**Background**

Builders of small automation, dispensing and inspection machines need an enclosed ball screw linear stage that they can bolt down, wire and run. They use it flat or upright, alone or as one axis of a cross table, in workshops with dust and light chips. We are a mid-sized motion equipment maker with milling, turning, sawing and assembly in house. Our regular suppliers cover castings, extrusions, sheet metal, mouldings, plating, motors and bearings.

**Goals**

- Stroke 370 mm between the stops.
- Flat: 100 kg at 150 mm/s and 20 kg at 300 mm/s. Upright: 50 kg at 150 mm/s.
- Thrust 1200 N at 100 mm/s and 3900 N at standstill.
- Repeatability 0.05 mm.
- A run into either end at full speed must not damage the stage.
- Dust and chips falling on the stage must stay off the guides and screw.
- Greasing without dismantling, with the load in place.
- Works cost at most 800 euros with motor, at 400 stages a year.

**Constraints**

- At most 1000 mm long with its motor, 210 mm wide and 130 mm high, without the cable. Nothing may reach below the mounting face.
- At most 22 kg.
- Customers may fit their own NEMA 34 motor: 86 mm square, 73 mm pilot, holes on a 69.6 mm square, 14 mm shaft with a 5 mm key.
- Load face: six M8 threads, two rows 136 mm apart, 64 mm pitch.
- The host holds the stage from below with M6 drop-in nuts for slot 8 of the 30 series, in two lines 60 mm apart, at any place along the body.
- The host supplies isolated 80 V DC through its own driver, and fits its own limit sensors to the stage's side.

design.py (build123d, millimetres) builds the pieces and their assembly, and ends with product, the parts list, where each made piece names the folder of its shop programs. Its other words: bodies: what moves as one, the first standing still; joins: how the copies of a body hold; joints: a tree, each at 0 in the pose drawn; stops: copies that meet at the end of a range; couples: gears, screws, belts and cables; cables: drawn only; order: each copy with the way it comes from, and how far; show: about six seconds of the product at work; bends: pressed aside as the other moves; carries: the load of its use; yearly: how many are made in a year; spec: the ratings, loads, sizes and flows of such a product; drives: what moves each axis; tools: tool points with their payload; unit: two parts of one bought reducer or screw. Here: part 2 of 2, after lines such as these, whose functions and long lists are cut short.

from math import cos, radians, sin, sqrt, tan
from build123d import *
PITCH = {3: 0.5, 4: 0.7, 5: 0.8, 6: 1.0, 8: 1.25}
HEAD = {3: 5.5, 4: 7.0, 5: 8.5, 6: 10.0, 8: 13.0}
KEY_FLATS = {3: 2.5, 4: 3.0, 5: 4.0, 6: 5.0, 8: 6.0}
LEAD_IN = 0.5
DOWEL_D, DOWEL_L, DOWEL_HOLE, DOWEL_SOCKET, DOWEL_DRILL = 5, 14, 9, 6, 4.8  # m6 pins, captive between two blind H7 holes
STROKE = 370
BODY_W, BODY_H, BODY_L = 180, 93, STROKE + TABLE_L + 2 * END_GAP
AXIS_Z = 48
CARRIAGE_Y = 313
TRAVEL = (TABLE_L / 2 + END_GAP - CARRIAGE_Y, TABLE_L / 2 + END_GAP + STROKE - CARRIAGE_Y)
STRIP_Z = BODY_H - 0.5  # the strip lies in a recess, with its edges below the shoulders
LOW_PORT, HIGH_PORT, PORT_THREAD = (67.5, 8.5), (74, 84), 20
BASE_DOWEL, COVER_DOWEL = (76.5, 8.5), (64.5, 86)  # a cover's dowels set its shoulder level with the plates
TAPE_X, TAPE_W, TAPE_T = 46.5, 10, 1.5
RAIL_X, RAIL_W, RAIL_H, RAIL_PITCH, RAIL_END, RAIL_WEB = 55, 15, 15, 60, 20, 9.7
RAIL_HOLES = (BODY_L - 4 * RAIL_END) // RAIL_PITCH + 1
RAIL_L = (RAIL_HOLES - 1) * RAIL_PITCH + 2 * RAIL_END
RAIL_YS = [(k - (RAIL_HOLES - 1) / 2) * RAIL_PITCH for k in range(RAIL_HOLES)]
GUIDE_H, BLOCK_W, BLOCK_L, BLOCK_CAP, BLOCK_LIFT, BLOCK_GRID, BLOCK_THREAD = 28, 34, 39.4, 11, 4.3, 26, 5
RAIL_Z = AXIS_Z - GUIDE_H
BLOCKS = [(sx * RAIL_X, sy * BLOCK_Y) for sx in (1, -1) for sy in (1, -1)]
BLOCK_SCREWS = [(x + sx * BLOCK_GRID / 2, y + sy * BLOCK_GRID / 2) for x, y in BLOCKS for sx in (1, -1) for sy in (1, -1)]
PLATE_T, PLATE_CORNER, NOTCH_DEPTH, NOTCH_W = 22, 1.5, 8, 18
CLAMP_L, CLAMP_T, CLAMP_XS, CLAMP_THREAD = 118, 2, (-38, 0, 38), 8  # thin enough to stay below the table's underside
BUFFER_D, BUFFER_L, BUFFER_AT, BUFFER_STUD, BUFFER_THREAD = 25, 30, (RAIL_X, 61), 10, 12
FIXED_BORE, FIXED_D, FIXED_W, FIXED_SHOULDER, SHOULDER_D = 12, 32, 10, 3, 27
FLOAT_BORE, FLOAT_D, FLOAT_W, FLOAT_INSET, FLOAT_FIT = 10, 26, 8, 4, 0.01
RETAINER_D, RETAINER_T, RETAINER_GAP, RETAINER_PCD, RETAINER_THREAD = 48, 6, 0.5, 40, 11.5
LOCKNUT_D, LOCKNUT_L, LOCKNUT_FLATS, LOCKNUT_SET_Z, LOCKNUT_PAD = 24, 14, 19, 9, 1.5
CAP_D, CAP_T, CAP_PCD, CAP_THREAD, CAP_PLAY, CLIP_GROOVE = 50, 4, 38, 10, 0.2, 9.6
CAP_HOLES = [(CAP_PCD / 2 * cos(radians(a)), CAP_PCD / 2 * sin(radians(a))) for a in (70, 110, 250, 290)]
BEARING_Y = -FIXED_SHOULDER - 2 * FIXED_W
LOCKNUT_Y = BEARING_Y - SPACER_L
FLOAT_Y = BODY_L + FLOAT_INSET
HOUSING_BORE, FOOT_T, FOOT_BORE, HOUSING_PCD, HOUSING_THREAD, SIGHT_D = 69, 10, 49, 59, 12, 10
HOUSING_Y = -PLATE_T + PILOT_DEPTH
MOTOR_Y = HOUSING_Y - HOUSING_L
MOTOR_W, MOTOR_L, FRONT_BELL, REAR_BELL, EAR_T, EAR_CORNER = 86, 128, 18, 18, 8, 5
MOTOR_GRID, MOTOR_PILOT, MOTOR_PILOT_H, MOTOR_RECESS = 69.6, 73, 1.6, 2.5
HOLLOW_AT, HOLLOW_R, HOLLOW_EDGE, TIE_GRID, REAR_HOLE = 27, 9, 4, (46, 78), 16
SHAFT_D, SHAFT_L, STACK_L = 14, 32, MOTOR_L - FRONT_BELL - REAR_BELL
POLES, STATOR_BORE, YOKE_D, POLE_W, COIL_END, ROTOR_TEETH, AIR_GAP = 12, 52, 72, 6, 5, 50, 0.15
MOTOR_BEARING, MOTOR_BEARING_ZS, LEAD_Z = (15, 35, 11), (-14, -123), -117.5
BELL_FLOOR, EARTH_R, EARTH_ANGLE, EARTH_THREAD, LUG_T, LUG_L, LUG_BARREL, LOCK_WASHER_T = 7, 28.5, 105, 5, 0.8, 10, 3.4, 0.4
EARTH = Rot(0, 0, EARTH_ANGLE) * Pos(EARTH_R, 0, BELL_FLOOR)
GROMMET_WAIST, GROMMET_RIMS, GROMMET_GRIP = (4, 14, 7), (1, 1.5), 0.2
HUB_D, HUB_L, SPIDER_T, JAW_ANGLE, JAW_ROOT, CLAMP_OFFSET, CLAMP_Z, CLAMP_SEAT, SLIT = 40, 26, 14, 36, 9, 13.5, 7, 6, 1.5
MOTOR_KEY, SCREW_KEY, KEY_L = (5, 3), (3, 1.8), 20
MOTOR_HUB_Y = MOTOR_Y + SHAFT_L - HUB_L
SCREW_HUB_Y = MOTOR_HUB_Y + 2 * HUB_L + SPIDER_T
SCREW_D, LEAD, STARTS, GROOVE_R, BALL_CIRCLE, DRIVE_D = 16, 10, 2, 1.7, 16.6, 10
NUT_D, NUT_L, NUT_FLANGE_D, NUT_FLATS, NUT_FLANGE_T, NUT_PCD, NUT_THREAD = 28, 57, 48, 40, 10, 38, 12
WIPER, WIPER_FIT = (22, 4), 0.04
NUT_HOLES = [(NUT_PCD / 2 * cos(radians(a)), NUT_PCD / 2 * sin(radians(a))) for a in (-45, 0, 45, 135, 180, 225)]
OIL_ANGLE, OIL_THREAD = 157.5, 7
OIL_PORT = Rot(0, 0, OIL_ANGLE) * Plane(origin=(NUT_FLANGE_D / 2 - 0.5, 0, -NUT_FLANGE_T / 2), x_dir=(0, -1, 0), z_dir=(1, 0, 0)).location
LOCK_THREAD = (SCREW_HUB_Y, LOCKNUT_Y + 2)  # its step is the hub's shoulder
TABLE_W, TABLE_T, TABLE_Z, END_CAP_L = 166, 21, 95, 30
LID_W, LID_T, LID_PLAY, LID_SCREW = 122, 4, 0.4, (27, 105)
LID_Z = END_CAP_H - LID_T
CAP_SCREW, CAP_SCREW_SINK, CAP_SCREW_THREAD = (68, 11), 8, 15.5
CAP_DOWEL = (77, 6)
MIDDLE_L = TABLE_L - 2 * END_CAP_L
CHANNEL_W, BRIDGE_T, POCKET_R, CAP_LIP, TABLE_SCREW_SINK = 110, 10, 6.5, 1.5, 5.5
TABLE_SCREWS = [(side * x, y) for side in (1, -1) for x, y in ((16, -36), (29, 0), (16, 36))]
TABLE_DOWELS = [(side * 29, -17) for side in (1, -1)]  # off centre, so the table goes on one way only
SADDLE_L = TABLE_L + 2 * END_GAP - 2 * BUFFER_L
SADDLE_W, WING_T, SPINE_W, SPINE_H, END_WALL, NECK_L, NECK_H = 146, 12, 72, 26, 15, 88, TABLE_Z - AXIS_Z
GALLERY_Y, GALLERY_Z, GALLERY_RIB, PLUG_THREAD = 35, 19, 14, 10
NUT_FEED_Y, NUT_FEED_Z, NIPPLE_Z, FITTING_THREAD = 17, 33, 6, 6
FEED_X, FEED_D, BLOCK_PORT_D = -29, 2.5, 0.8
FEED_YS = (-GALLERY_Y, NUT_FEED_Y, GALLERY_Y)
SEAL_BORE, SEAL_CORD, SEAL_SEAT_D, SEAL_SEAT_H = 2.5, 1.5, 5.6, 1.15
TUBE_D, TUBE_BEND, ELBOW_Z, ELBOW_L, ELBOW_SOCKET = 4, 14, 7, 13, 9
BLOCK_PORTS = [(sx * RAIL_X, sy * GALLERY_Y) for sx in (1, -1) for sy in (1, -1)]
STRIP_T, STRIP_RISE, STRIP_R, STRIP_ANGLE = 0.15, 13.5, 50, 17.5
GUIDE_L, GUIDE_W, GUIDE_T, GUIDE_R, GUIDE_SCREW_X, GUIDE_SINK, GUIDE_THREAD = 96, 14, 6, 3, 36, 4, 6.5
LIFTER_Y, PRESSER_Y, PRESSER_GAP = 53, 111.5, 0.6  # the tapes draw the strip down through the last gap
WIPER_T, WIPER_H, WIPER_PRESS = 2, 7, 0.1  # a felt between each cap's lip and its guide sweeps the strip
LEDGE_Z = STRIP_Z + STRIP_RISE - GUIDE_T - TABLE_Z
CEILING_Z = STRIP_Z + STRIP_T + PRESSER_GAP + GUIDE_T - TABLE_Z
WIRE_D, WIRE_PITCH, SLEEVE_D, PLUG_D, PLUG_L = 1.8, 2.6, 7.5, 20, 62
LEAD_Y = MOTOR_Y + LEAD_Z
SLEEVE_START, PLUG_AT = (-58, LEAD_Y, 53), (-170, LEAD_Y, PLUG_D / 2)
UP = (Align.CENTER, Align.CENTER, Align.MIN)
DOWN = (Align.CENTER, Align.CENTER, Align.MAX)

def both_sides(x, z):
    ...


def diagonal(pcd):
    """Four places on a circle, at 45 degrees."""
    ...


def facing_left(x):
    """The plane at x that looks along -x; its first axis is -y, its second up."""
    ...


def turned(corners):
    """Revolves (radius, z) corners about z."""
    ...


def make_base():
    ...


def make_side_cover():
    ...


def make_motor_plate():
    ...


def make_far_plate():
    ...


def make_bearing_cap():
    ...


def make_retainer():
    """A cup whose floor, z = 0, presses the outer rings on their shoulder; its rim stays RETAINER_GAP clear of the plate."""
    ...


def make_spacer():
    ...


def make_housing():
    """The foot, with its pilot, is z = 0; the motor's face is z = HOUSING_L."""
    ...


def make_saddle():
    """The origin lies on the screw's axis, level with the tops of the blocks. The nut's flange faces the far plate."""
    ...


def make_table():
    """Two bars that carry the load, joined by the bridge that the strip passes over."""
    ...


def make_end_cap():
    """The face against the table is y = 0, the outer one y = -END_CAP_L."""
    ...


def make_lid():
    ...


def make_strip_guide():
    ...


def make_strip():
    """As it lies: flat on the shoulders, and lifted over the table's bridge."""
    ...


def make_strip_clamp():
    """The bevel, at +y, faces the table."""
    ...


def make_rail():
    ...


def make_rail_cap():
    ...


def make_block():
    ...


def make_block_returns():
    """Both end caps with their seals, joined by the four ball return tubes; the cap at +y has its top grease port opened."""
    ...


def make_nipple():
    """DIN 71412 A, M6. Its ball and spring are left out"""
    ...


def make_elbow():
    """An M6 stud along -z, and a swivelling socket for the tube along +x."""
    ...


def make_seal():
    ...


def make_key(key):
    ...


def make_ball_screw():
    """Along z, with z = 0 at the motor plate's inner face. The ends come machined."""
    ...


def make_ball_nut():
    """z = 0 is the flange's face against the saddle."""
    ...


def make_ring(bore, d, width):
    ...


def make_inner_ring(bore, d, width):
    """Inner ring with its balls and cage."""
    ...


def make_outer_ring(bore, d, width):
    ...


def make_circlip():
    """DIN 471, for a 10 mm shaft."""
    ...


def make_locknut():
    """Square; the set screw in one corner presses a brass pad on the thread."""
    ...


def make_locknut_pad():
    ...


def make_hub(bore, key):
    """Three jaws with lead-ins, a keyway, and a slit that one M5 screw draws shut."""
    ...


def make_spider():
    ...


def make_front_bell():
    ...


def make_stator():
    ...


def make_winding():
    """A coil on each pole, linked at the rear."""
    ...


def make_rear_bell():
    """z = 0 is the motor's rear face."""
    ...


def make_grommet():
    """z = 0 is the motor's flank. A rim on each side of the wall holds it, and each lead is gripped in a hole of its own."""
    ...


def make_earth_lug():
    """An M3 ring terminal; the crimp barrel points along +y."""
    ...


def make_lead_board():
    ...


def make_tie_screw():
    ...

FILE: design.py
def make_rotor():
    """Shaft with two stacks; each is a magnet between two toothed cups, half a tooth apart."""
    journal, tip = MOTOR_BEARING[0] / 2, STATOR_BORE / 2 - AIR_GAP
    front, rear = MOTOR_BEARING_ZS[0], MOTOR_BEARING_ZS[1] + MOTOR_BEARING[2]
    cup, gap = (STACK_L - 8) / 4, 2
    with BuildPart() as rotor:
        turned([(0, MOTOR_BEARING_ZS[1] - 1), (journal - 1, MOTOR_BEARING_ZS[1] - 1), (journal, MOTOR_BEARING_ZS[1]), (journal, rear), (journal + 2, rear),
                (journal + 2, -FRONT_BELL - STACK_L + 1), (tip - 4, -FRONT_BELL - STACK_L + 1), (tip - 4, -FRONT_BELL - 1), (journal + 2, -FRONT_BELL - 1),
                (journal + 2, front), (journal, front), (journal, 0), (SHAFT_D / 2, 0), (SHAFT_D / 2, SHAFT_L - LEAD_IN), (SHAFT_D / 2 - LEAD_IN, SHAFT_L), (0, SHAFT_L)])
        for k, half in enumerate((0, 1, 1, 0)):
            with BuildSketch(Plane.XY.offset(-FRONT_BELL - 1 - k * (cup + gap))):
                Circle(tip - 1.2)
                with PolarLocations(tip - 1.02, ROTOR_TEETH, half * 180 / ROTOR_TEETH):
                    Rectangle(2, 1.4)
            extrude(amount=-cup)
        with Locations((0, MOTOR_KEY[1] - SHAFT_D / 2, SHAFT_L - HUB_L / 2)):
            add(make_key(MOTOR_KEY), mode=Mode.SUBTRACT)
    return rotor.part


def make_plug():
    """IEC 61076-2-111, M12 code S: cable gland, body, coupling screw, and four pins in a keyed shroud."""
    r, shroud = PLUG_D / 2, 8
    with BuildPart() as plug:
        turned([(0, 0), (r - 4, 0), (r - 1.5, 3), (r - 1.5, 14), (r, 16), (r, 42), (r - 2, 44), (r - 0.5, 44), (r - 0.5, 52), (6, 52), (6, PLUG_L), (0, PLUG_L)])
        with BuildSketch(Plane.XY.offset(PLUG_L)):
            Circle(4.3)
            with PolarLocations(2.5, 4, 45):
                Circle(0.75, mode=Mode.SUBTRACT)
            with Locations((0, 4.3)):
                Circle(0.8, mode=Mode.SUBTRACT)
        extrude(amount=-shroud, mode=Mode.SUBTRACT)
    return plug.part


# Bought: small standard parts

def make_cap_screw(size, length):
    """ISO 4762"""
    r, head, tip = size / 2, HEAD[size] / 2, min(0.12 * size, 0.6)
    with BuildPart() as screw:
        turned([(0, -length), (r - tip, -length), (r, tip - length), (r, 0), (head, 0), (head, 0.9 * size), (head - 0.1 * size, size), (0, size)])
        with BuildSketch(Plane.XY.offset(size)):
            RegularPolygon(KEY_FLATS[size] / 2, 6, major_radius=False)
        extrude(amount=-0.55 * size, mode=Mode.SUBTRACT)
    return screw.part


def make_countersunk_screw(size, length):
    """ISO 10642"""
    r, head, tip = size / 2, 1.12 * size, 0.1 * size
    with BuildPart() as screw:
        turned([(0, -length), (r - tip, -length), (r, tip - length), (r, r - head), (head, 0), (0, 0)])
        with BuildSketch():
            RegularPolygon((size + 1) / 4, 6, major_radius=False)
        extrude(amount=-0.44 * size, mode=Mode.SUBTRACT)
    return screw.part


def make_set_screw(size):
    """ISO 4026, as long as it is thick"""
    r, tip = size / 2, min(0.12 * size, 0.6)
    with BuildPart() as screw:
        turned([(0, -size), (r - tip, -size), (r, tip - size), (r, 0), (0, 0)])
        with BuildSketch():
            RegularPolygon(size / 4, 6, major_radius=False)
        extrude(amount=-0.39 * size, mode=Mode.SUBTRACT)
    return screw.part


def make_dowel():
    with BuildPart() as dowel:
        Cylinder(DOWEL_D / 2, DOWEL_L, align=UP)
        chamfer(dowel.edges().filter_by(GeomType.CIRCLE), LEAD_IN)
    return dowel.part


def make_buffer():
    with BuildPart() as buffer:
        turned([(0, -BUFFER_STUD), (3, -BUFFER_STUD), (3, 0), (BUFFER_D / 2, 0), (BUFFER_D / 2, BUFFER_L, 2), (0, BUFFER_L)])
    return buffer.part


def make_tape():
    with BuildPart() as tape:
        Box(TAPE_W, BODY_L - 1, TAPE_T, align=DOWN)
    return tape.part


def make_strip_wiper():
    with BuildPart() as felt:
        Box(GUIDE_L, WIPER_T, WIPER_H, align=(Align.CENTER, Align.MIN, Align.MIN))
    return felt.part


# Places

def ahead(y, x=0, z=AXIS_Z):
    """A piece's z points along +y."""
    return Location((x, y, z), (-90, 0, 0))


def back(y, x=0, z=AXIS_Z):
    """A piece's z points along -y, toward the motor."""
    return Location((x, y, z), (90, 0, 0))


MIDDLE = Pos(0, BODY_L / 2, 0)
TURN = Rot(0, 0, 180)
ENDS = [Pos(0, 0, 0), Pos(0, BODY_L, 0) * TURN]
TABLE = Pos(0, CARRIAGE_Y, TABLE_Z)
SADDLE = Pos(0, CARRIAGE_Y, AXIS_Z)
LID = TABLE * Pos(0, 0, LID_Z)
TABLE_ENDS = [TABLE * turn * Pos(0, -MIDDLE_L / 2, 0) for turn in (Rot(0, 0, 0), TURN)]
MOTOR = ahead(MOTOR_Y)
LUG = MOTOR * Pos(0, 0, -MOTOR_L) * EARTH
NUT = back(CARRIAGE_Y + SADDLE_L / 2)
ELBOWS = [SADDLE * Plane(origin=(-SPINE_W / 2, NUT_FEED_Y, NUT_FEED_Z), x_dir=(0, 1, 0), z_dir=(-1, 0, 0)).location, NUT * OIL_PORT]
PAD = Pos(0, LOCKNUT_Y - LOCKNUT_SET_Z, AXIS_Z + FIXED_BORE / 2)
HUBS = [back(SCREW_HUB_Y), ahead(MOTOR_HUB_Y)]
GUIDES = [*[TABLE * Pos(0, y, LEDGE_Z) for y in (-LIFTER_Y, LIFTER_Y)], *[TABLE * Pos(0, y, CEILING_Z) * Rot(180, 0, 0) for y in (-PRESSER_Y, PRESSER_Y)]]
BLOCK_PLACES = [Pos(x, CARRIAGE_Y + y, RAIL_Z) * Rot(0, 0, 180 if y > 0 else 0) for x, y in BLOCKS]

if __name__ == "__main__":
    cover, tape, rail, block, returns, nipple = make_side_cover(), make_tape(), make_rail(), make_block(), make_block_returns(), make_nipple()
    rail_cap, felt, elbow, seal, plug = make_rail_cap(), make_strip_wiper(), make_elbow(), make_seal(), make_set_screw(8)
    end_cap, guide, clamp, spacer, buffer, dowel = make_end_cap(), make_strip_guide(), make_strip_clamp(), make_spacer(), make_buffer(), make_dowel()
    tie, wiper = make_tie_screw(), make_ring(SCREW_D + 0.2, WIPER[0] + WIPER_FIT, WIPER[1])
    fixed, floating = (FIXED_BORE, FIXED_D, FIXED_W), (FLOAT_BORE, FLOAT_D, FLOAT_W)
    fixed_inner, fixed_outer = make_inner_ring(*fixed), make_outer_ring(*fixed)
    motor_inner, motor_outer = make_inner_ring(*MOTOR_BEARING), make_outer_ring(*MOTOR_BEARING)
    m3x6, m4x16, m5x16, m5x20, m6x20, m8x30, m8x35 = (make_cap_screw(*s) for s in ((3, 6), (4, 16), (5, 16), (5, 20), (6, 20), (8, 30), (8, 35)))
    sunk8, sunk12 = make_countersunk_screw(3, 8), make_countersunk_screw(4, 12)
    assembly = Compound(children=[
        MIDDLE * make_base(),  # Base-1
        *[MIDDLE * Rot(0, 0, a) * cover for a in (0, 180)],  # Side cover
        *[MIDDLE * Pos(x, 0, z) * tape for x, z in both_sides(TAPE_X, STRIP_Z)],  # Magnetic tape
        *[MIDDLE * Pos(x, 0, z) * rail for x, z in both_sides(RAIL_X, RAIL_Z)],  # Rail
        *[MIDDLE * Pos(x, y, RAIL_Z + RAIL_WEB) * m4x16 for x in (RAIL_X, -RAIL_X) for y in RAIL_YS],  # Rail screw
        *[MIDDLE * Pos(x, y, RAIL_Z + RAIL_H) * rail_cap for x in (RAIL_X, -RAIL_X) for y in RAIL_YS],  # Rail cap
        ENDS[0] * make_motor_plate(),  # Motor plate-1
        ENDS[1] * make_far_plate(),  # Far plate-1
        *[end * back(DOWEL_HOLE, x, z) * dowel for end in ENDS for x, z in both_sides(*BASE_DOWEL)],  # Plate dowel
        *[end * back(DOWEL_HOLE, x, z) * dowel for end in ENDS for x, z in both_sides(*COVER_DOWEL)],  # Cover dowel
        *[end * back(NOTCH_DEPTH - PLATE_T, x, z) * m8x30 for port in (LOW_PORT, HIGH_PORT) for end in ENDS for x, z in both_sides(*port)],  # Plate screw
        *[end * ahead(0, x, z) * buffer for end in ENDS for x, z in both_sides(*BUFFER_AT)],  # Buffer
        Pos(0, 0, STRIP_Z) * make_strip(),  # Sealing strip-1
        *[end * Pos(0, -PLATE_T / 2, STRIP_Z + STRIP_T) * clamp for end in ENDS],  # Strip clamp
        *[end * Pos(x, -PLATE_T / 2, STRIP_Z + STRIP_T + CLAMP_T) * sunk8 for end in ENDS for x in CLAMP_XS],  # Clamp screw
        ahead(0) * make_ball_screw(),  # Ball screw-1
        *[ahead(BEARING_Y + k * FIXED_W) * fixed_inner for k in (0, 1)],  # Fixed bearing inner ring
        *[ahead(BEARING_Y + k * FIXED_W) * fixed_outer for k in (0, 1)],  # Fixed bearing outer ring
        *[ahead(y) * spacer for y in (-FIXED_SHOULDER, LOCKNUT_Y)],  # Spacer
        back(BEARING_Y) * make_retainer(),  # Bearing retainer-1
        *[back(BEARING_Y) * Pos(x, y, RETAINER_T) * m4x16 for x, y in diagonal(RETAINER_PCD)],  # Retainer screw
        back(LOCKNUT_Y) * make_locknut(),  # Locknut-1
        PAD * make_locknut_pad(),  # Locknut pad-1
        PAD * Pos(0, 0, LOCKNUT_PAD + 4) * make_set_screw(4),  # Locknut set screw-1
        ahead(FLOAT_Y) * make_inner_ring(*floating),  # Floating bearing inner ring-1
        ahead(FLOAT_Y) * make_outer_ring(*floating),  # Floating bearing outer ring-1
        ahead(FLOAT_Y + FLOAT_W) * make_circlip(),  # Circlip-1
        ahead(BODY_L + PLATE_T - CAP_T) * make_bearing_cap(),  # Bearing cap-1
        *[ahead(BODY_L + PLATE_T) * Pos(x, y) * sunk12 for x, y in CAP_HOLES],  # Bearing cap screw
        back(HOUSING_Y) * make_housing(),  # Coupling housing-1
        back(HOUSING_Y + DOWEL_HOLE, 0, AXIS_Z - HOUSING_PCD / 2) * dowel,  # Housing dowel-1
        *[back(HOUSING_Y) * Pos(x, y, FOOT_T) * m5x20 for x, y in diagonal(HOUSING_PCD)],  # Housing screw
        HUBS[0] * make_hub(DRIVE_D, SCREW_KEY),  # Screw hub-1
        HUBS[1] * make_hub(SHAFT_D, MOTOR_KEY),  # Motor hub-1
        HUBS[1] * Pos(0, 0, HUB_L) * make_spider(),  # Spider-1
        *[hub * Pos(-CLAMP_SEAT, CLAMP_OFFSET, CLAMP_Z) * Rot(0, -90, 0) * m5x16 for hub in HUBS],  # Hub screw
        HUBS[0] * Pos(0, SCREW_KEY[1] - DRIVE_D / 2, HUB_L / 2) * make_key(SCREW_KEY),  # Screw key-1
        HUBS[1] * Pos(0, MOTOR_KEY[1] - SHAFT_D / 2, HUB_L / 2) * make_key(MOTOR_KEY),  # Motor key-1
        MOTOR * make_front_bell(),  # Motor front bell-1
        MOTOR * Pos(0, 0, REAR_BELL - MOTOR_L) * make_stator(),  # Motor stator-1
        MOTOR * Pos(0, 0, -MOTOR_L) * make_rear_bell(),  # Motor rear bell-1
        MOTOR * make_rotor(),  # Motor rotor-1
        MOTOR * Pos(0, 0, -FRONT_BELL - STACK_L / 2) * make_winding(),  # Motor winding-1
        *[MOTOR * Pos(0, 0, z) * motor_inner for z in MOTOR_BEARING_ZS],  # Motor bearing inner ring
        *[MOTOR * Pos(0, 0, z) * motor_outer for z in MOTOR_BEARING_ZS],  # Motor bearing outer ring
        MOTOR * Pos(0, 0, MOTOR_BEARING_ZS[1] - 1) * make_ring(MOTOR_BEARING[1] - 7, MOTOR_BEARING[1] - 0.5, 1),  # Motor wave washer-1
        *[MOTOR * place * Pos(0, 0, -0.4) * tie for place in GridLocations(*TIE_GRID, 2, 2)],  # Motor tie screw
        MOTOR * Pos(0, 0, BELL_FLOOR - MOTOR_L) * make_lead_board(),  # Motor lead board-1
        MOTOR * facing_left(-MOTOR_W / 2).location * Pos(0, LEAD_Z) * make_grommet(),  # Motor grommet-1
        LUG * make_earth_lug(),  # Motor earth lug-1
        LUG * Pos(0, 0, LUG_T) * make_ring(3.2, 6, LOCK_WASHER_T),  # Motor earth lock washer-1
        LUG * Pos(0, 0, LUG_T + LOCK_WASHER_T) * make_cap_screw(3, 5),  # Motor earth screw-1
        *[back(MOTOR_Y - EAR_T) * place * m6x20 for place in GridLocations(MOTOR_GRID, MOTOR_GRID, 2, 2)],  # Motor screw
        Location(PLUG_AT, (0, -90, 0)) * make_plug(),  # Motor plug-1
        *[place * block for place in BLOCK_PLACES],  # Guide block
        *[place * returns for place in BLOCK_PLACES],  # Guide block returns
        *[SADDLE * Pos(x, y, -SEAL_SEAT_H / 2) * seal for x, y in BLOCK_PORTS],  # Block seal
        SADDLE * make_saddle(),  # Saddle-1
        *[SADDLE * Pos(side * SADDLE_W / 2, y, GALLERY_Z) * Rot(0, side * 90, 0) * plug for side in (1, -1) for y in (GALLERY_Y, -GALLERY_Y)],  # Gallery plug
        *[Pos(x, CARRIAGE_Y + y, AXIS_Z + WING_T) * m4x16 for x, y in BLOCK_SCREWS],  # Block screw
        NUT * make_ball_nut(),  # Ball nut-1
        *[NUT * Pos(0, 0, z) * wiper for z in (-NUT_FLANGE_T, NUT_L - NUT_FLANGE_T - WIPER[1])],  # Nut wiper
        *[place * elbow for place in ELBOWS],  # Grease elbow
        *[NUT * Pos(x, y, -NUT_FLANGE_T) * Rot(180, 0, 0) * m5x20 for x, y in NUT_HOLES],  # Nut screw
        TABLE * make_table(),  # Table-1
        *[TABLE * Pos(FEED_X, y, -SEAL_SEAT_H / 2) * seal for y in FEED_YS],  # Table seal
        *[TABLE * Pos(-TABLE_W / 2, y, NIPPLE_Z) * Rot(0, -90, 0) * nipple for y in FEED_YS],  # Grease nipple
        *[TABLE * Pos(x, y, -DOWEL_HOLE) * dowel for x, y in TABLE_DOWELS],  # Table dowel
        *[TABLE * Pos(x, y, BRIDGE_T - TABLE_SCREW_SINK) * m5x16 for x, y in TABLE_SCREWS],  # Table screw
        *[end * end_cap for end in TABLE_ENDS],  # End cap
        *[end * back(DOWEL_HOLE, x, z) * dowel for end in TABLE_ENDS for x, z in both_sides(*CAP_DOWEL)],  # End cap dowel
        *[end * Pos(0, CAP_LIP - END_CAP_L, STRIP_Z + STRIP_T - WIPER_PRESS - TABLE_Z) * felt for end in TABLE_ENDS],  # Strip wiper
        *[end * back(CAP_SCREW_SINK - END_CAP_L, x, z) * m8x35 for end in TABLE_ENDS for x, z in both_sides(*CAP_SCREW)],  # End cap screw
        *[place * guide for place in GUIDES],  # Strip guide
        *[place * Pos(x, 0, z) * m3x6 for place in GUIDES for x, z in both_sides(GUIDE_SCREW_X, GUIDE_T - GUIDE_SINK)],  # Guide screw
        LID * make_lid(),  # Table lid-1
        *[LID * Pos(0, 0, LID_T) * place * sunk12 for place in GridLocations(2 * LID_SCREW[0], 2 * LID_SCREW[1], 2, 2)],  # Lid screw
    ])


def copies(name, last, first=1):
    return [f"{name}-{k}" for k in range(first, last + 1)]


def made(folder, material, finish, **more):
    return {"folder": folder, "material": material, "finish": finish, **more}


def unit(name, material, finish, grams, **more):
    return {"bought": name, "material": material, "finish": finish, "grams": grams, **more}


def standard(name):
    return {"bought": name, "finish": "stainless steel"}


def thread(male, d, start, end, pitch=None):
    return {"male": male, "d": d, "pitch": pitch or PITCH[d], "from": list(start), "to": list(end)}


def put(what, way, travel):
    return {"put": [what] if isinstance(what, str) else what, "from": list(way), "travel": travel}


def passing(body, place, at, heading):
    """A point of a cable and its direction there, from a piece's coordinates."""
    point = (place * Pos(*at)).position
    along = (place * Pos(*at) * Pos(*heading)).position - point
    return [body, [round(v, 2) for v in point], [round(v, 3) for v in along]]


def lead_out(row, aside):
    """A lead's way through its hole in the grommet and into the sleeve."""
    dz = row * WIRE_PITCH
    return [*[["frame", [x - MOTOR_W / 2, LEAD_Y, AXIS_Z + dz], [-1, 0, 0]] for x in (GROMMET_WAIST[0] + GROMMET_RIMS[1], -GROMMET_RIMS[0])],
            ["frame", [SLEEVE_START[0] - 2, LEAD_Y + aside, SLEEVE_START[2] + dz / 2], [-1, 0, 0]]]


def bearing(kind, k):
    return [f"{kind} bearing inner ring-{k}", f"{kind} bearing outer ring-{k}"]


STEPPER = "stepper motor NEMA 34, 86 x 128, three-phase, 1.2 deg, 3 A, 7 N m, keyed 14 mm shaft"
BALL_SCREW = "ball screw SFU1610 C7, 16 x 10, with flanged nut and machined ends"
COUPLING = "jaw coupling D40 L66, keyed clamp hubs 14 and 10, 17 N m"
BLOCK = "linear guide block HGH15CA, greased from the top"
ANGULAR = "angular contact ball bearing 7201 B, 40 deg, 12 x 32 x 10, sealed, one of a preloaded pair"
FLOATING = "deep groove ball bearing 6000-2RS, 10 x 26 x 8"
LOCKNUT = "bearing locknut RN12, M12x1, with brass pad"
ALLOY, EXTRUDED, BLACK, SILVER = "aluminium 6061-T6", "aluminium 6063-T6", "black anodised", "aluminium"
ABOVE, BELOW, MOTOR_END, FAR_END, LEFT, RIGHT = (0, 0, 1), (0, 0, -1), (0, -1, 0), (0, 1, 0), (-1, 0, 0), (1, 0, 0)
MOTOR_CASE = ["Motor front bell-1", "Motor stator-1", "Motor rear bell-1", "Motor winding-1", *copies("Motor bearing outer ring", 2),
              "Motor wave washer-1", *copies("Motor tie screw", 4), "Motor lead board-1", "Motor grommet-1",
              "Motor earth lug-1", "Motor earth lock washer-1", "Motor earth screw-1"]
MOTOR_ROTOR = ["Motor rotor-1", *copies("Motor bearing inner ring", 2)]

product = {
    "name": "Enclosed ball screw linear stage",
    "yearly": 400,
    "pieces": {
        "Base": made("base", EXTRUDED, SILVER),
        "Side cover": made("side_cover", EXTRUDED, SILVER),
        "Motor plate": made("motor_plate", ALLOY, BLACK),
        "Far plate": made("far_plate", ALLOY, BLACK),
        "Coupling housing": made("coupling_housing", ALLOY, BLACK),
        "Bearing retainer": made("bearing_retainer", "steel C45", "blackened steel"),
        "Spacer": made("spacer", "steel C45", "blackened steel"),
        "Bearing cap": made("bearing_cap", ALLOY, BLACK),
        "Saddle": made("saddle", ALLOY, SILVER),
        "Table": made("table", ALLOY, BLACK),
        "End cap": made("end_cap", ALLOY, BLACK),
        "Table lid": made("table_lid", ALLOY, BLACK),
        "Strip guide": made("strip_guide", "acetal (POM)", "white plastic"),
        # Hard-rolled, and so magnetic enough for the tapes. It is flat when free, and is drawn as the guides hold it
        "Sealing strip": made("sealing_strip", "stainless spring steel 301", "polished stainless steel", flexible=True),
        "Strip clamp": made("strip_clamp", ALLOY, BLACK),
        "Motor front bell": unit(STEPPER, "aluminium", "aluminium", 230),
        "Motor stator": unit(STEPPER, "steel", "black paint", 1620),
        "Motor rear bell": unit(STEPPER, "aluminium", "aluminium", 200),
        "Motor rotor": unit(STEPPER, "steel", "steel", 1300),
        "Motor winding": unit(STEPPER, "copper", "copper", 500),
        "Motor bearing inner ring": unit(STEPPER, "steel", "steel", 22),
        "Motor bearing outer ring": unit(STEPPER, "steel", "steel", 23),
        # The wave washer is drawn flat, at its fitted height
        "Motor wave washer": unit(STEPPER, "steel", "blackened steel", 1),
        "Motor tie screw": unit(STEPPER, "steel", "zinc steel", 12),
        "Motor lead board": unit(STEPPER, "FR4", "green plastic", 4),
        "Motor grommet": unit(STEPPER, "rubber", "black rubber", 1),
        "Motor earth lug": unit(STEPPER, "brass", "brass", 0.5),
        # A DIN 6798 toothed washer, drawn flat
        "Motor earth lock washer": unit(STEPPER, "steel", "zinc steel", 0.06),
        "Motor earth screw": unit(STEPPER, "steel", "zinc steel", 0.7),
        "Motor plug": unit("power plug M12 code S, 3 + PE, 630 V 12 A, with cable gland 6 to 8", "PA6", "black plastic", 30),
        "Screw hub": unit(COUPLING, "aluminium", "aluminium", 85, threads=[thread(False, 5, (SLIT / 2, CLAMP_OFFSET, CLAMP_Z), (13, CLAMP_OFFSET, CLAMP_Z))]),
        "Motor hub": unit(COUPLING, "aluminium", "aluminium", 80, threads=[thread(False, 5, (SLIT / 2, CLAMP_OFFSET, CLAMP_Z), (13, CLAMP_OFFSET, CLAMP_Z))]),
        "Spider": unit(COUPLING, "TPU", "red plastic", 9),
        "Screw key": unit("parallel key DIN 6885 A 3x3x20", "steel", "steel", 1.4),
        "Motor key": unit("parallel key DIN 6885 A 5x5x20", "steel", "steel", 3.7),
        # The balls, their returns and the nut's grooves are left out, and the screw's gothic arches are drawn round
        "Ball screw": unit(BALL_SCREW, "steel", "steel", 980, threads=[thread(True, FIXED_BORE, (0, 0, LOCK_THREAD[0]), (0, 0, LOCK_THREAD[1]), 1)]),
        "Ball nut": unit(BALL_SCREW, "steel", "steel", 240, threads=[thread(False, 6, OIL_PORT.position, (OIL_PORT * Pos(0, 0, -OIL_THREAD)).position)]),
        "Nut wiper": unit(BALL_SCREW, "PA6", "white plastic", 1),
        "Grease nipple": unit("grease nipple DIN 71412 A M6", "brass", "brass", 3, threads=[thread(True, 6, (0, 0, 0), (0, 0, -5))]),
        "Grease elbow": unit("swivel elbow for grease lines, M6 to 4 mm tube", "brass", "brass", 7, threads=[thread(True, 6, (0, 0, 0), (0, 0, -5))]),
        "Block seal": {"bought": "ORING 2.5x1.5", "material": "rubber NBR"},
        "Table seal": {"bought": "ORING 2.5x1.5", "material": "rubber NBR"},
        # Every bearing is drawn with deep grooves and without seals, its balls and cage as part of the inner ring
        "Fixed bearing inner ring": unit(ANGULAR, "steel", "steel", 17),
        "Fixed bearing outer ring": unit(ANGULAR, "steel", "steel", 19),
        "Floating bearing inner ring": unit(FLOATING, "steel", "steel", 9),
        "Floating bearing outer ring": unit(FLOATING, "steel", "steel", 10),
        "Circlip": unit("circlip DIN 471 10x1", "spring steel", "blackened steel", 0.4, flexible=True),
        "Locknut": unit(LOCKNUT, "steel", "blackened steel", 22, threads=[
            thread(False, FIXED_BORE, (0, 0, 0), (0, 0, LOCKNUT_L), 1), thread(False, 4, (0, LOCKNUT_D / 2, LOCKNUT_SET_Z), (0, FIXED_BORE / 2, LOCKNUT_SET_Z))]),
        "Locknut pad": unit(LOCKNUT, "brass", "brass", 0.1),
        "Rail": unit(f"linear guide rail HGR15 x {RAIL_L}", "steel", "steel", round(1.45 * RAIL_L)),
        "Rail cap": unit("bolt cap C4 for size 15 rail", "acetal (POM)", "green plastic", 0.1),
        "Guide block": unit(BLOCK, "steel", "steel", 160, threads=[
            thread(False, 4, (x, y, GUIDE_H), (x, y, GUIDE_H - BLOCK_THREAD)) for x in (BLOCK_GRID / 2, -BLOCK_GRID / 2) for y in (BLOCK_GRID / 2, -BLOCK_GRID / 2)]),
        "Guide block returns": unit(BLOCK, "acetal (POM)", "green plastic", 20),
        "Buffer": unit("polyurethane buffer 25 x 30, 92 Shore A, 450 N/mm at least, with M6 steel stud", "TPU", "black rubber", 26, threads=[thread(True, 6, (0, 0, 0), (0, 0, -BUFFER_STUD))]),
        "Magnetic tape": unit("self-adhesive ferrite magnet tape 10 x 1.5", "rubber", "black rubber", 34),
        "Strip wiper": unit("self-adhesive felt strip 7 x 2", "felt", "dark grey felt", 0.5),
        "Rail screw": standard("ISO4762 M4x16"),
        "Plate screw": standard("ISO4762 M8x30"),
        "Clamp screw": standard("ISO10642 M3x8"),
        "Retainer screw": standard("ISO4762 M4x16"),
        "Locknut set screw": standard("ISO4026 M4x4"),
        "Bearing cap screw": standard("ISO10642 M4x12"),
        "Housing screw": standard("ISO4762 M5x20"),
        "Hub screw": standard("ISO4762 M5x16"),
        "Motor screw": standard("ISO4762 M6x20"),
        "Block screw": standard("ISO4762 M4x16"),
        "Gallery plug": standard("ISO4026 M8x8"),
        "Nut screw": standard("ISO4762 M5x20"),
        "Table screw": standard("ISO4762 M5x16"),
        "End cap screw": standard("ISO4762 M8x35"),
        "Guide screw": standard("ISO4762 M3x6"),
        "Lid screw": standard("ISO10642 M4x12"),
        "Plate dowel": standard("ISO2338 5x14"),
        "Cover dowel": standard("ISO2338 5x14"),
        "End cap dowel": standard("ISO2338 5x14"),
        "Housing dowel": standard("ISO2338 5x14"),
        "Table dowel": standard("ISO2338 5x14"),
    },
    "bodies": {
        "frame": ["Base-1"],
        "carriage": ["Saddle-1", "Table-1", "Table lid-1", "Ball nut-1", *copies("Nut wiper", 2), *copies("Nut screw", 6),
                     *copies("Guide block", 4), *copies("Guide block returns", 4), *copies("Block screw", 16),
                     *copies("Grease nipple", 3), *copies("Grease elbow", 2), *copies("Gallery plug", 4), *copies("Block seal", 4), *copies("Table seal", 3),
                     *copies("Table dowel", 2), *copies("Table screw", 6), *copies("End cap", 2), *copies("End cap dowel", 4), *copies("End cap screw", 4),
                     *copies("Strip guide", 4), *copies("Guide screw", 8), *copies("Strip wiper", 2), *copies("Lid screw", 4)],
        # The spider lets the rotor wind up a little against the screw; they are listed as one body
        "spindle": ["Ball screw-1", *copies("Fixed bearing inner ring", 2), *copies("Spacer", 2), "Locknut-1", "Locknut pad-1", "Locknut set screw-1",
                    "Floating bearing inner ring-1", "Circlip-1", "Screw key-1", "Screw hub-1", "Spider-1", "Motor hub-1", "Motor key-1",
                    *copies("Hub screw", 2), *MOTOR_ROTOR],
    },
    # Screws and studs go in with medium threadlocker, grease plugs and fittings with thread sealant; neither has a join of its own
    "joins": [
        *[[f"Magnetic tape-{k}", f"Side cover-{k}", "glue"] for k in (1, 2)],
        *[["Sealing strip-1", name, "magnet"] for name in copies("Magnetic tape", 2)],
        *[[f"Strip wiper-{k}", f"End cap-{k}", "glue"] for k in (1, 2)],
        *[[name, f"Rail-{1 + k // RAIL_HOLES}", "press"] for k, name in enumerate(copies("Rail cap", 2 * RAIL_HOLES))],
        ["Floating bearing inner ring-1", "Ball screw-1", "press"],  # a k6 seat, between a shoulder and the circlip
        # The wipers come with the nut, held by its maker's grub screws
        *[[name, "Ball nut-1", "press"] for name in copies("Nut wiper", 2)],
        ["Circlip-1", "Ball screw-1", "snap"],
        ["Screw hub-1", "Ball screw-1", "clamp"],
        ["Motor hub-1", "Motor rotor-1", "clamp"],
    ],
    "joints": [
        {"name": "travel", "type": "slide", "on": "frame", "moves": "carriage", "at": [0, CARRIAGE_Y, AXIS_Z], "axis": [0, 1, 0], "range": list(TRAVEL)},
        {"name": "screw", "type": "hinge", "on": "frame", "moves": "spindle", "at": [0, BEARING_Y + FIXED_W, AXIS_Z], "axis": [0, 1, 0]},
    ],
    # The travel ends where the saddle meets both buffers of a plate; one of each pair is named
    "stops": [{"joint": "travel", "at": TRAVEL[0], "between": ["Saddle-1", "Buffer-1"]}, {"joint": "travel", "at": TRAVEL[1], "between": ["Saddle-1", "Buffer-3"]}],
    # The motor turns the screw and the screw drives the carriage; the drive is rated at the slide, so the screw is the follower
    "couples": [{"follows": "screw", "drive": "travel", "ratio": -360 / LEAD, "between": ["Ball screw-1", "Ball nut-1"], "unit": True}],
    # 7 N m through a 10 mm lead at 90% gives 3950 N at rest. A stepper's torque falls with speed: the 80 V driver leaves about 1200 N
    # at 100 mm/s, 650 N at 180 mm/s (50 kg upright need 530) and 300 N at 300 mm/s (20 kg lying need 60).
    # The screw does not lock itself and the standard motor has no brake, so an upright load is held only while current flows.
    # Every stage for upright use must therefore have a brake motor, on the same flange and hub; it is still to be chosen.
    "drives": [{"joint": "travel", "by": ["Motor stator-1", "Motor rotor-1"], "rated": 1200, "peak": 3900, "speed": 300, "brake": False}],
    "tools": [{"on": "Table-1", "at": [0, CARRIAGE_Y, TABLE_Z + TABLE_T], "payload_kg": 100}],
    # The carriage bends the strip aside as it moves, so the lifted stretch travels with the table.
    "bends": [["Sealing strip-1", name] for name in (
        *copies("Strip guide", 4), *copies("Guide screw", 8), "Table-1", *copies("Table screw", 6), *copies("Table dowel", 2),
        *copies("Table seal", 3), *copies("End cap", 2), *copies("Strip wiper", 2), *copies("Lid screw", 4), "Saddle-1")],
    # Supply: phases U, V and W, 3 A each, from a fused three-phase stepper driver on an isolated 80 V DC rail (PELV) in the host's cabinet,
    # through the M12 plug (12 A) and 0.75 mm2 leads to the motor's lead board. The host's stop button cuts that rail.
    # The axis runs open loop, without brake or encoder. The host's home and limit sensors mount in the side slots, their flag on the table's flank.
    "cables": [
        *[{"d": WIRE_D, "finish": f"{colour} plastic", "through": [["frame", [-30, LEAD_Y, AXIS_Z + row * WIRE_PITCH], [-1, 0, 0]], *lead_out(row, aside)]}
          for colour, row, aside in (("red", 1.5, 1), ("black", 0.5, -1), ("blue", -0.5, 1))],
        {"d": WIRE_D, "finish": "green plastic", "through": [
            passing("frame", LUG, (0, LUG_L - 5, LUG_BARREL / 2 + 0.1), (0, 1, 0)), passing("frame", LUG, (0, LUG_L, LUG_BARREL / 2 + 0.1), (0, 1, 0)),
            ["frame", [-26, LEAD_Y + 0.2, AXIS_Z - 16], [-0.5, 0, 0.87]], *lead_out(-1.5, -1)]},
        {"d": SLEEVE_D, "finish": "dark grey rubber", "through": [
            ["frame", list(SLEEVE_START), [-1, 0, 0]], ["frame", [-95, LEAD_Y, 47], [-1, 0, -0.4]], ["frame", list(PLUG_AT), [-1, 0, 0]]]},
        # The nut's grease line, nylon tube 4 x 2, rides on the saddle
        {"d": TUBE_D, "finish": "white plastic", "through": [
            *[passing("carriage", ELBOWS[0], (x, 0, ELBOW_Z), (1, 0, 0)) for x in (ELBOW_L - ELBOW_SOCKET, NECK_L / 2 - NUT_FEED_Y)],
            passing("carriage", ELBOWS[1], (ELBOW_L + TUBE_BEND, -TUBE_BEND, ELBOW_Z), (0, 1, 0)),
            *[passing("carriage", ELBOWS[1], (x, 0, ELBOW_Z), (-1, 0, 0)) for x in (ELBOW_L, ELBOW_L - ELBOW_SOCKET)]]},
    ],
    "order": [
        {"put": ["Base-1"]},
        put(copies("Plate dowel", 2), MOTOR_END, 20), put(copies("Plate dowel", 4, 3), FAR_END, 20),

        put(copies("Rail", 2), ABOVE, 30), put(copies("Rail screw", 2 * RAIL_HOLES), ABOVE, 40), put(copies("Rail cap", 2 * RAIL_HOLES), ABOVE, 10),
        *[put([f"Guide block-{k}", f"Guide block returns-{k}"], FAR_END if y > 0 else MOTOR_END, BODY_L / 2) for k, (_, y) in enumerate(BLOCKS, 1)],
        put(copies("Block seal", 4), ABOVE, 10),
        {"group": "saddle", "steps": [
            {"put": ["Saddle-1"]}, put(copies("Gallery plug", 2), RIGHT, 15), put(copies("Gallery plug", 4, 3), LEFT, 15), put("Grease elbow-1", LEFT, 45)]},
        put("@saddle", ABOVE, 60), put(copies("Block screw", 16), ABOVE, 60), put(copies("Table dowel", 2), ABOVE, 20),
        {"group": "screw", "steps": [
            {"put": ["Ball screw-1", "Ball nut-1", *copies("Nut wiper", 2)]},
            put("Grease elbow-2", (cos(radians(OIL_ANGLE)), 0, sin(radians(OIL_ANGLE))), 15),
            put("Spacer-1", MOTOR_END, 90)]},
        # The nut's screws are run in finger-tight here, and its grease tube is pushed into both elbows
        put("@screw", FAR_END, BODY_L + 100), put(copies("Nut screw", 6), FAR_END, 30),
        {"group": "motor plate", "steps": [
            {"put": ["Motor plate-1"]}, put(bearing("Fixed", 2), MOTOR_END, 30), put(bearing("Fixed", 1), MOTOR_END, 30),
            put("Bearing retainer-1", MOTOR_END, 20), put(copies("Retainer screw", 4), MOTOR_END, 30),
            put("Housing dowel-1", MOTOR_END, 20), put(copies("Buffer", 2), FAR_END, 20)]},
        put("@motor plate", MOTOR_END, 120), put(copies("Plate screw", 2), MOTOR_END, 40),
        put("Spacer-2", MOTOR_END, 70), put(["Locknut-1", "Locknut pad-1"], MOTOR_END, 60), put("Locknut set screw-1", ABOVE, 50),
        put(bearing("Floating", 1), FAR_END, 20), put("Circlip-1", FAR_END, 10),
        *[step for k, dowels in ((1, (1, 4)), (2, (2, 3))) for step in (
            {"group": f"cover {k}", "steps": [
                {"put": [f"Side cover-{k}"]}, put(f"Cover dowel-{dowels[0]}", MOTOR_END, 20), put(f"Cover dowel-{dowels[1]}", FAR_END, 20)]},
            put(f"@cover {k}", FAR_END, BODY_L + 20))],
        {"group": "far plate", "steps": [{"put": ["Far plate-1"]}, put(copies("Buffer", 4, 3), MOTOR_END, 20)]},
        put("@far plate", FAR_END, 60),
        put(copies("Plate screw", 6, 5), MOTOR_END, 40), put(copies("Plate screw", 4, 3) + copies("Plate screw", 8, 7), FAR_END, 40),
        # With the screw in both bearings, the saddle is run up to the far plate, where the nut centres itself. A straight driver
        # tightens its six screws through the plate's holes, which the cap then closes.
        put("Bearing cap-1", FAR_END, 15), put(copies("Bearing cap screw", 4), FAR_END, 20),
        put(copies("Magnetic tape", 2), ABOVE, 20),
        put(copies("Table seal", 3), ABOVE, 10),
        {"group": "table", "steps": [
            {"put": ["Table-1"]}, put(copies("End cap dowel", 2), MOTOR_END, 20), put(copies("End cap dowel", 4, 3), FAR_END, 20), put(copies("Grease nipple", 3), LEFT, 15)]},
        put("@table", ABOVE, 30), put(copies("Table screw", 6), ABOVE, 40),
        put(copies("Strip guide", 2), ABOVE, 30), put(copies("Guide screw", 4), ABOVE, 30),
        # The strip goes on flat; it is clamped at the motor end first, and stroked taut before the far clamp is tightened
        put("Sealing strip-1", ABOVE, 40),
        *[step for k, end in ((1, MOTOR_END), (2, FAR_END)) for step in (
            {"group": f"end cap {k}", "steps": [
                {"put": [f"End cap-{k}"]}, put(f"Strip wiper-{k}", BELOW, 15), put(f"Strip guide-{k + 2}", BELOW, 15), put(copies("Guide screw", 2 * k + 4, 2 * k + 3), BELOW, 20)]},
            {"put": [f"@end cap {k}"], "path": [[0, 10 * end[1], 0], [0, 0, 40]]}, put(copies("End cap screw", 2 * k, 2 * k - 1), end, 45))],
        put("Table lid-1", ABOVE, 15), put(copies("Lid screw", 4), ABOVE, 20),
        put(copies("Strip clamp", 2), ABOVE, 15), put(copies("Clamp screw", 6), ABOVE, 25),
        # Both hubs are clamped in the open: the screw's against its shoulder, the motor's with its inner face flush with the shaft's end
        put("Screw key-1", BELOW, 10), put("Screw hub-1", MOTOR_END, 40), put("Hub screw-1", LEFT, 30), put("Spider-1", MOTOR_END, 25),
        put("Coupling housing-1", MOTOR_END, 90), put(copies("Housing screw", 4), MOTOR_END, 120),
        {"group": "motor", "steps": [
            {"put": MOTOR_CASE + MOTOR_ROTOR}, put("Motor key-1", ABOVE, 10), put("Motor hub-1", FAR_END, 40), put("Hub screw-2", LEFT, 30)]},
        put("@motor", MOTOR_END, 60), put(copies("Motor screw", 4), MOTOR_END, 150),
        # The plug is wired to the cable
        put("Motor plug-1", ABOVE, 30),
    ],
    "show": [{"move": {"travel": TRAVEL[1] - 5}, "seconds": 1.5}, {"move": {"travel": TRAVEL[0] + 5}, "seconds": 2.5}, {"move": {"travel": 0}, "seconds": 2}],
    "carries": [{"on": ["Table-1"], "newtons": 981}],
    # 530 N lift the 50 kg upright payload with the carriage; 3900 N is the stalled motor against the buffers.
    "spec": {"grams": 17600, "volts": 80, "mates": [["Coupling housing-1", "NEMA 34"], ["Table-1", "M8"]],
             "loads": [{"on": "Table-1", "newtons": 490, "way": [0, -1, 0], "at": [0, CARRIAGE_Y, TABLE_Z + TABLE_T]}, {"joint": "travel", "newtons": 3900}],
             "work": [{"drive": "travel", "by": "motor", "out": "travel", "travel": STROKE, "newtons": 530, "rated": 1200}]},
}
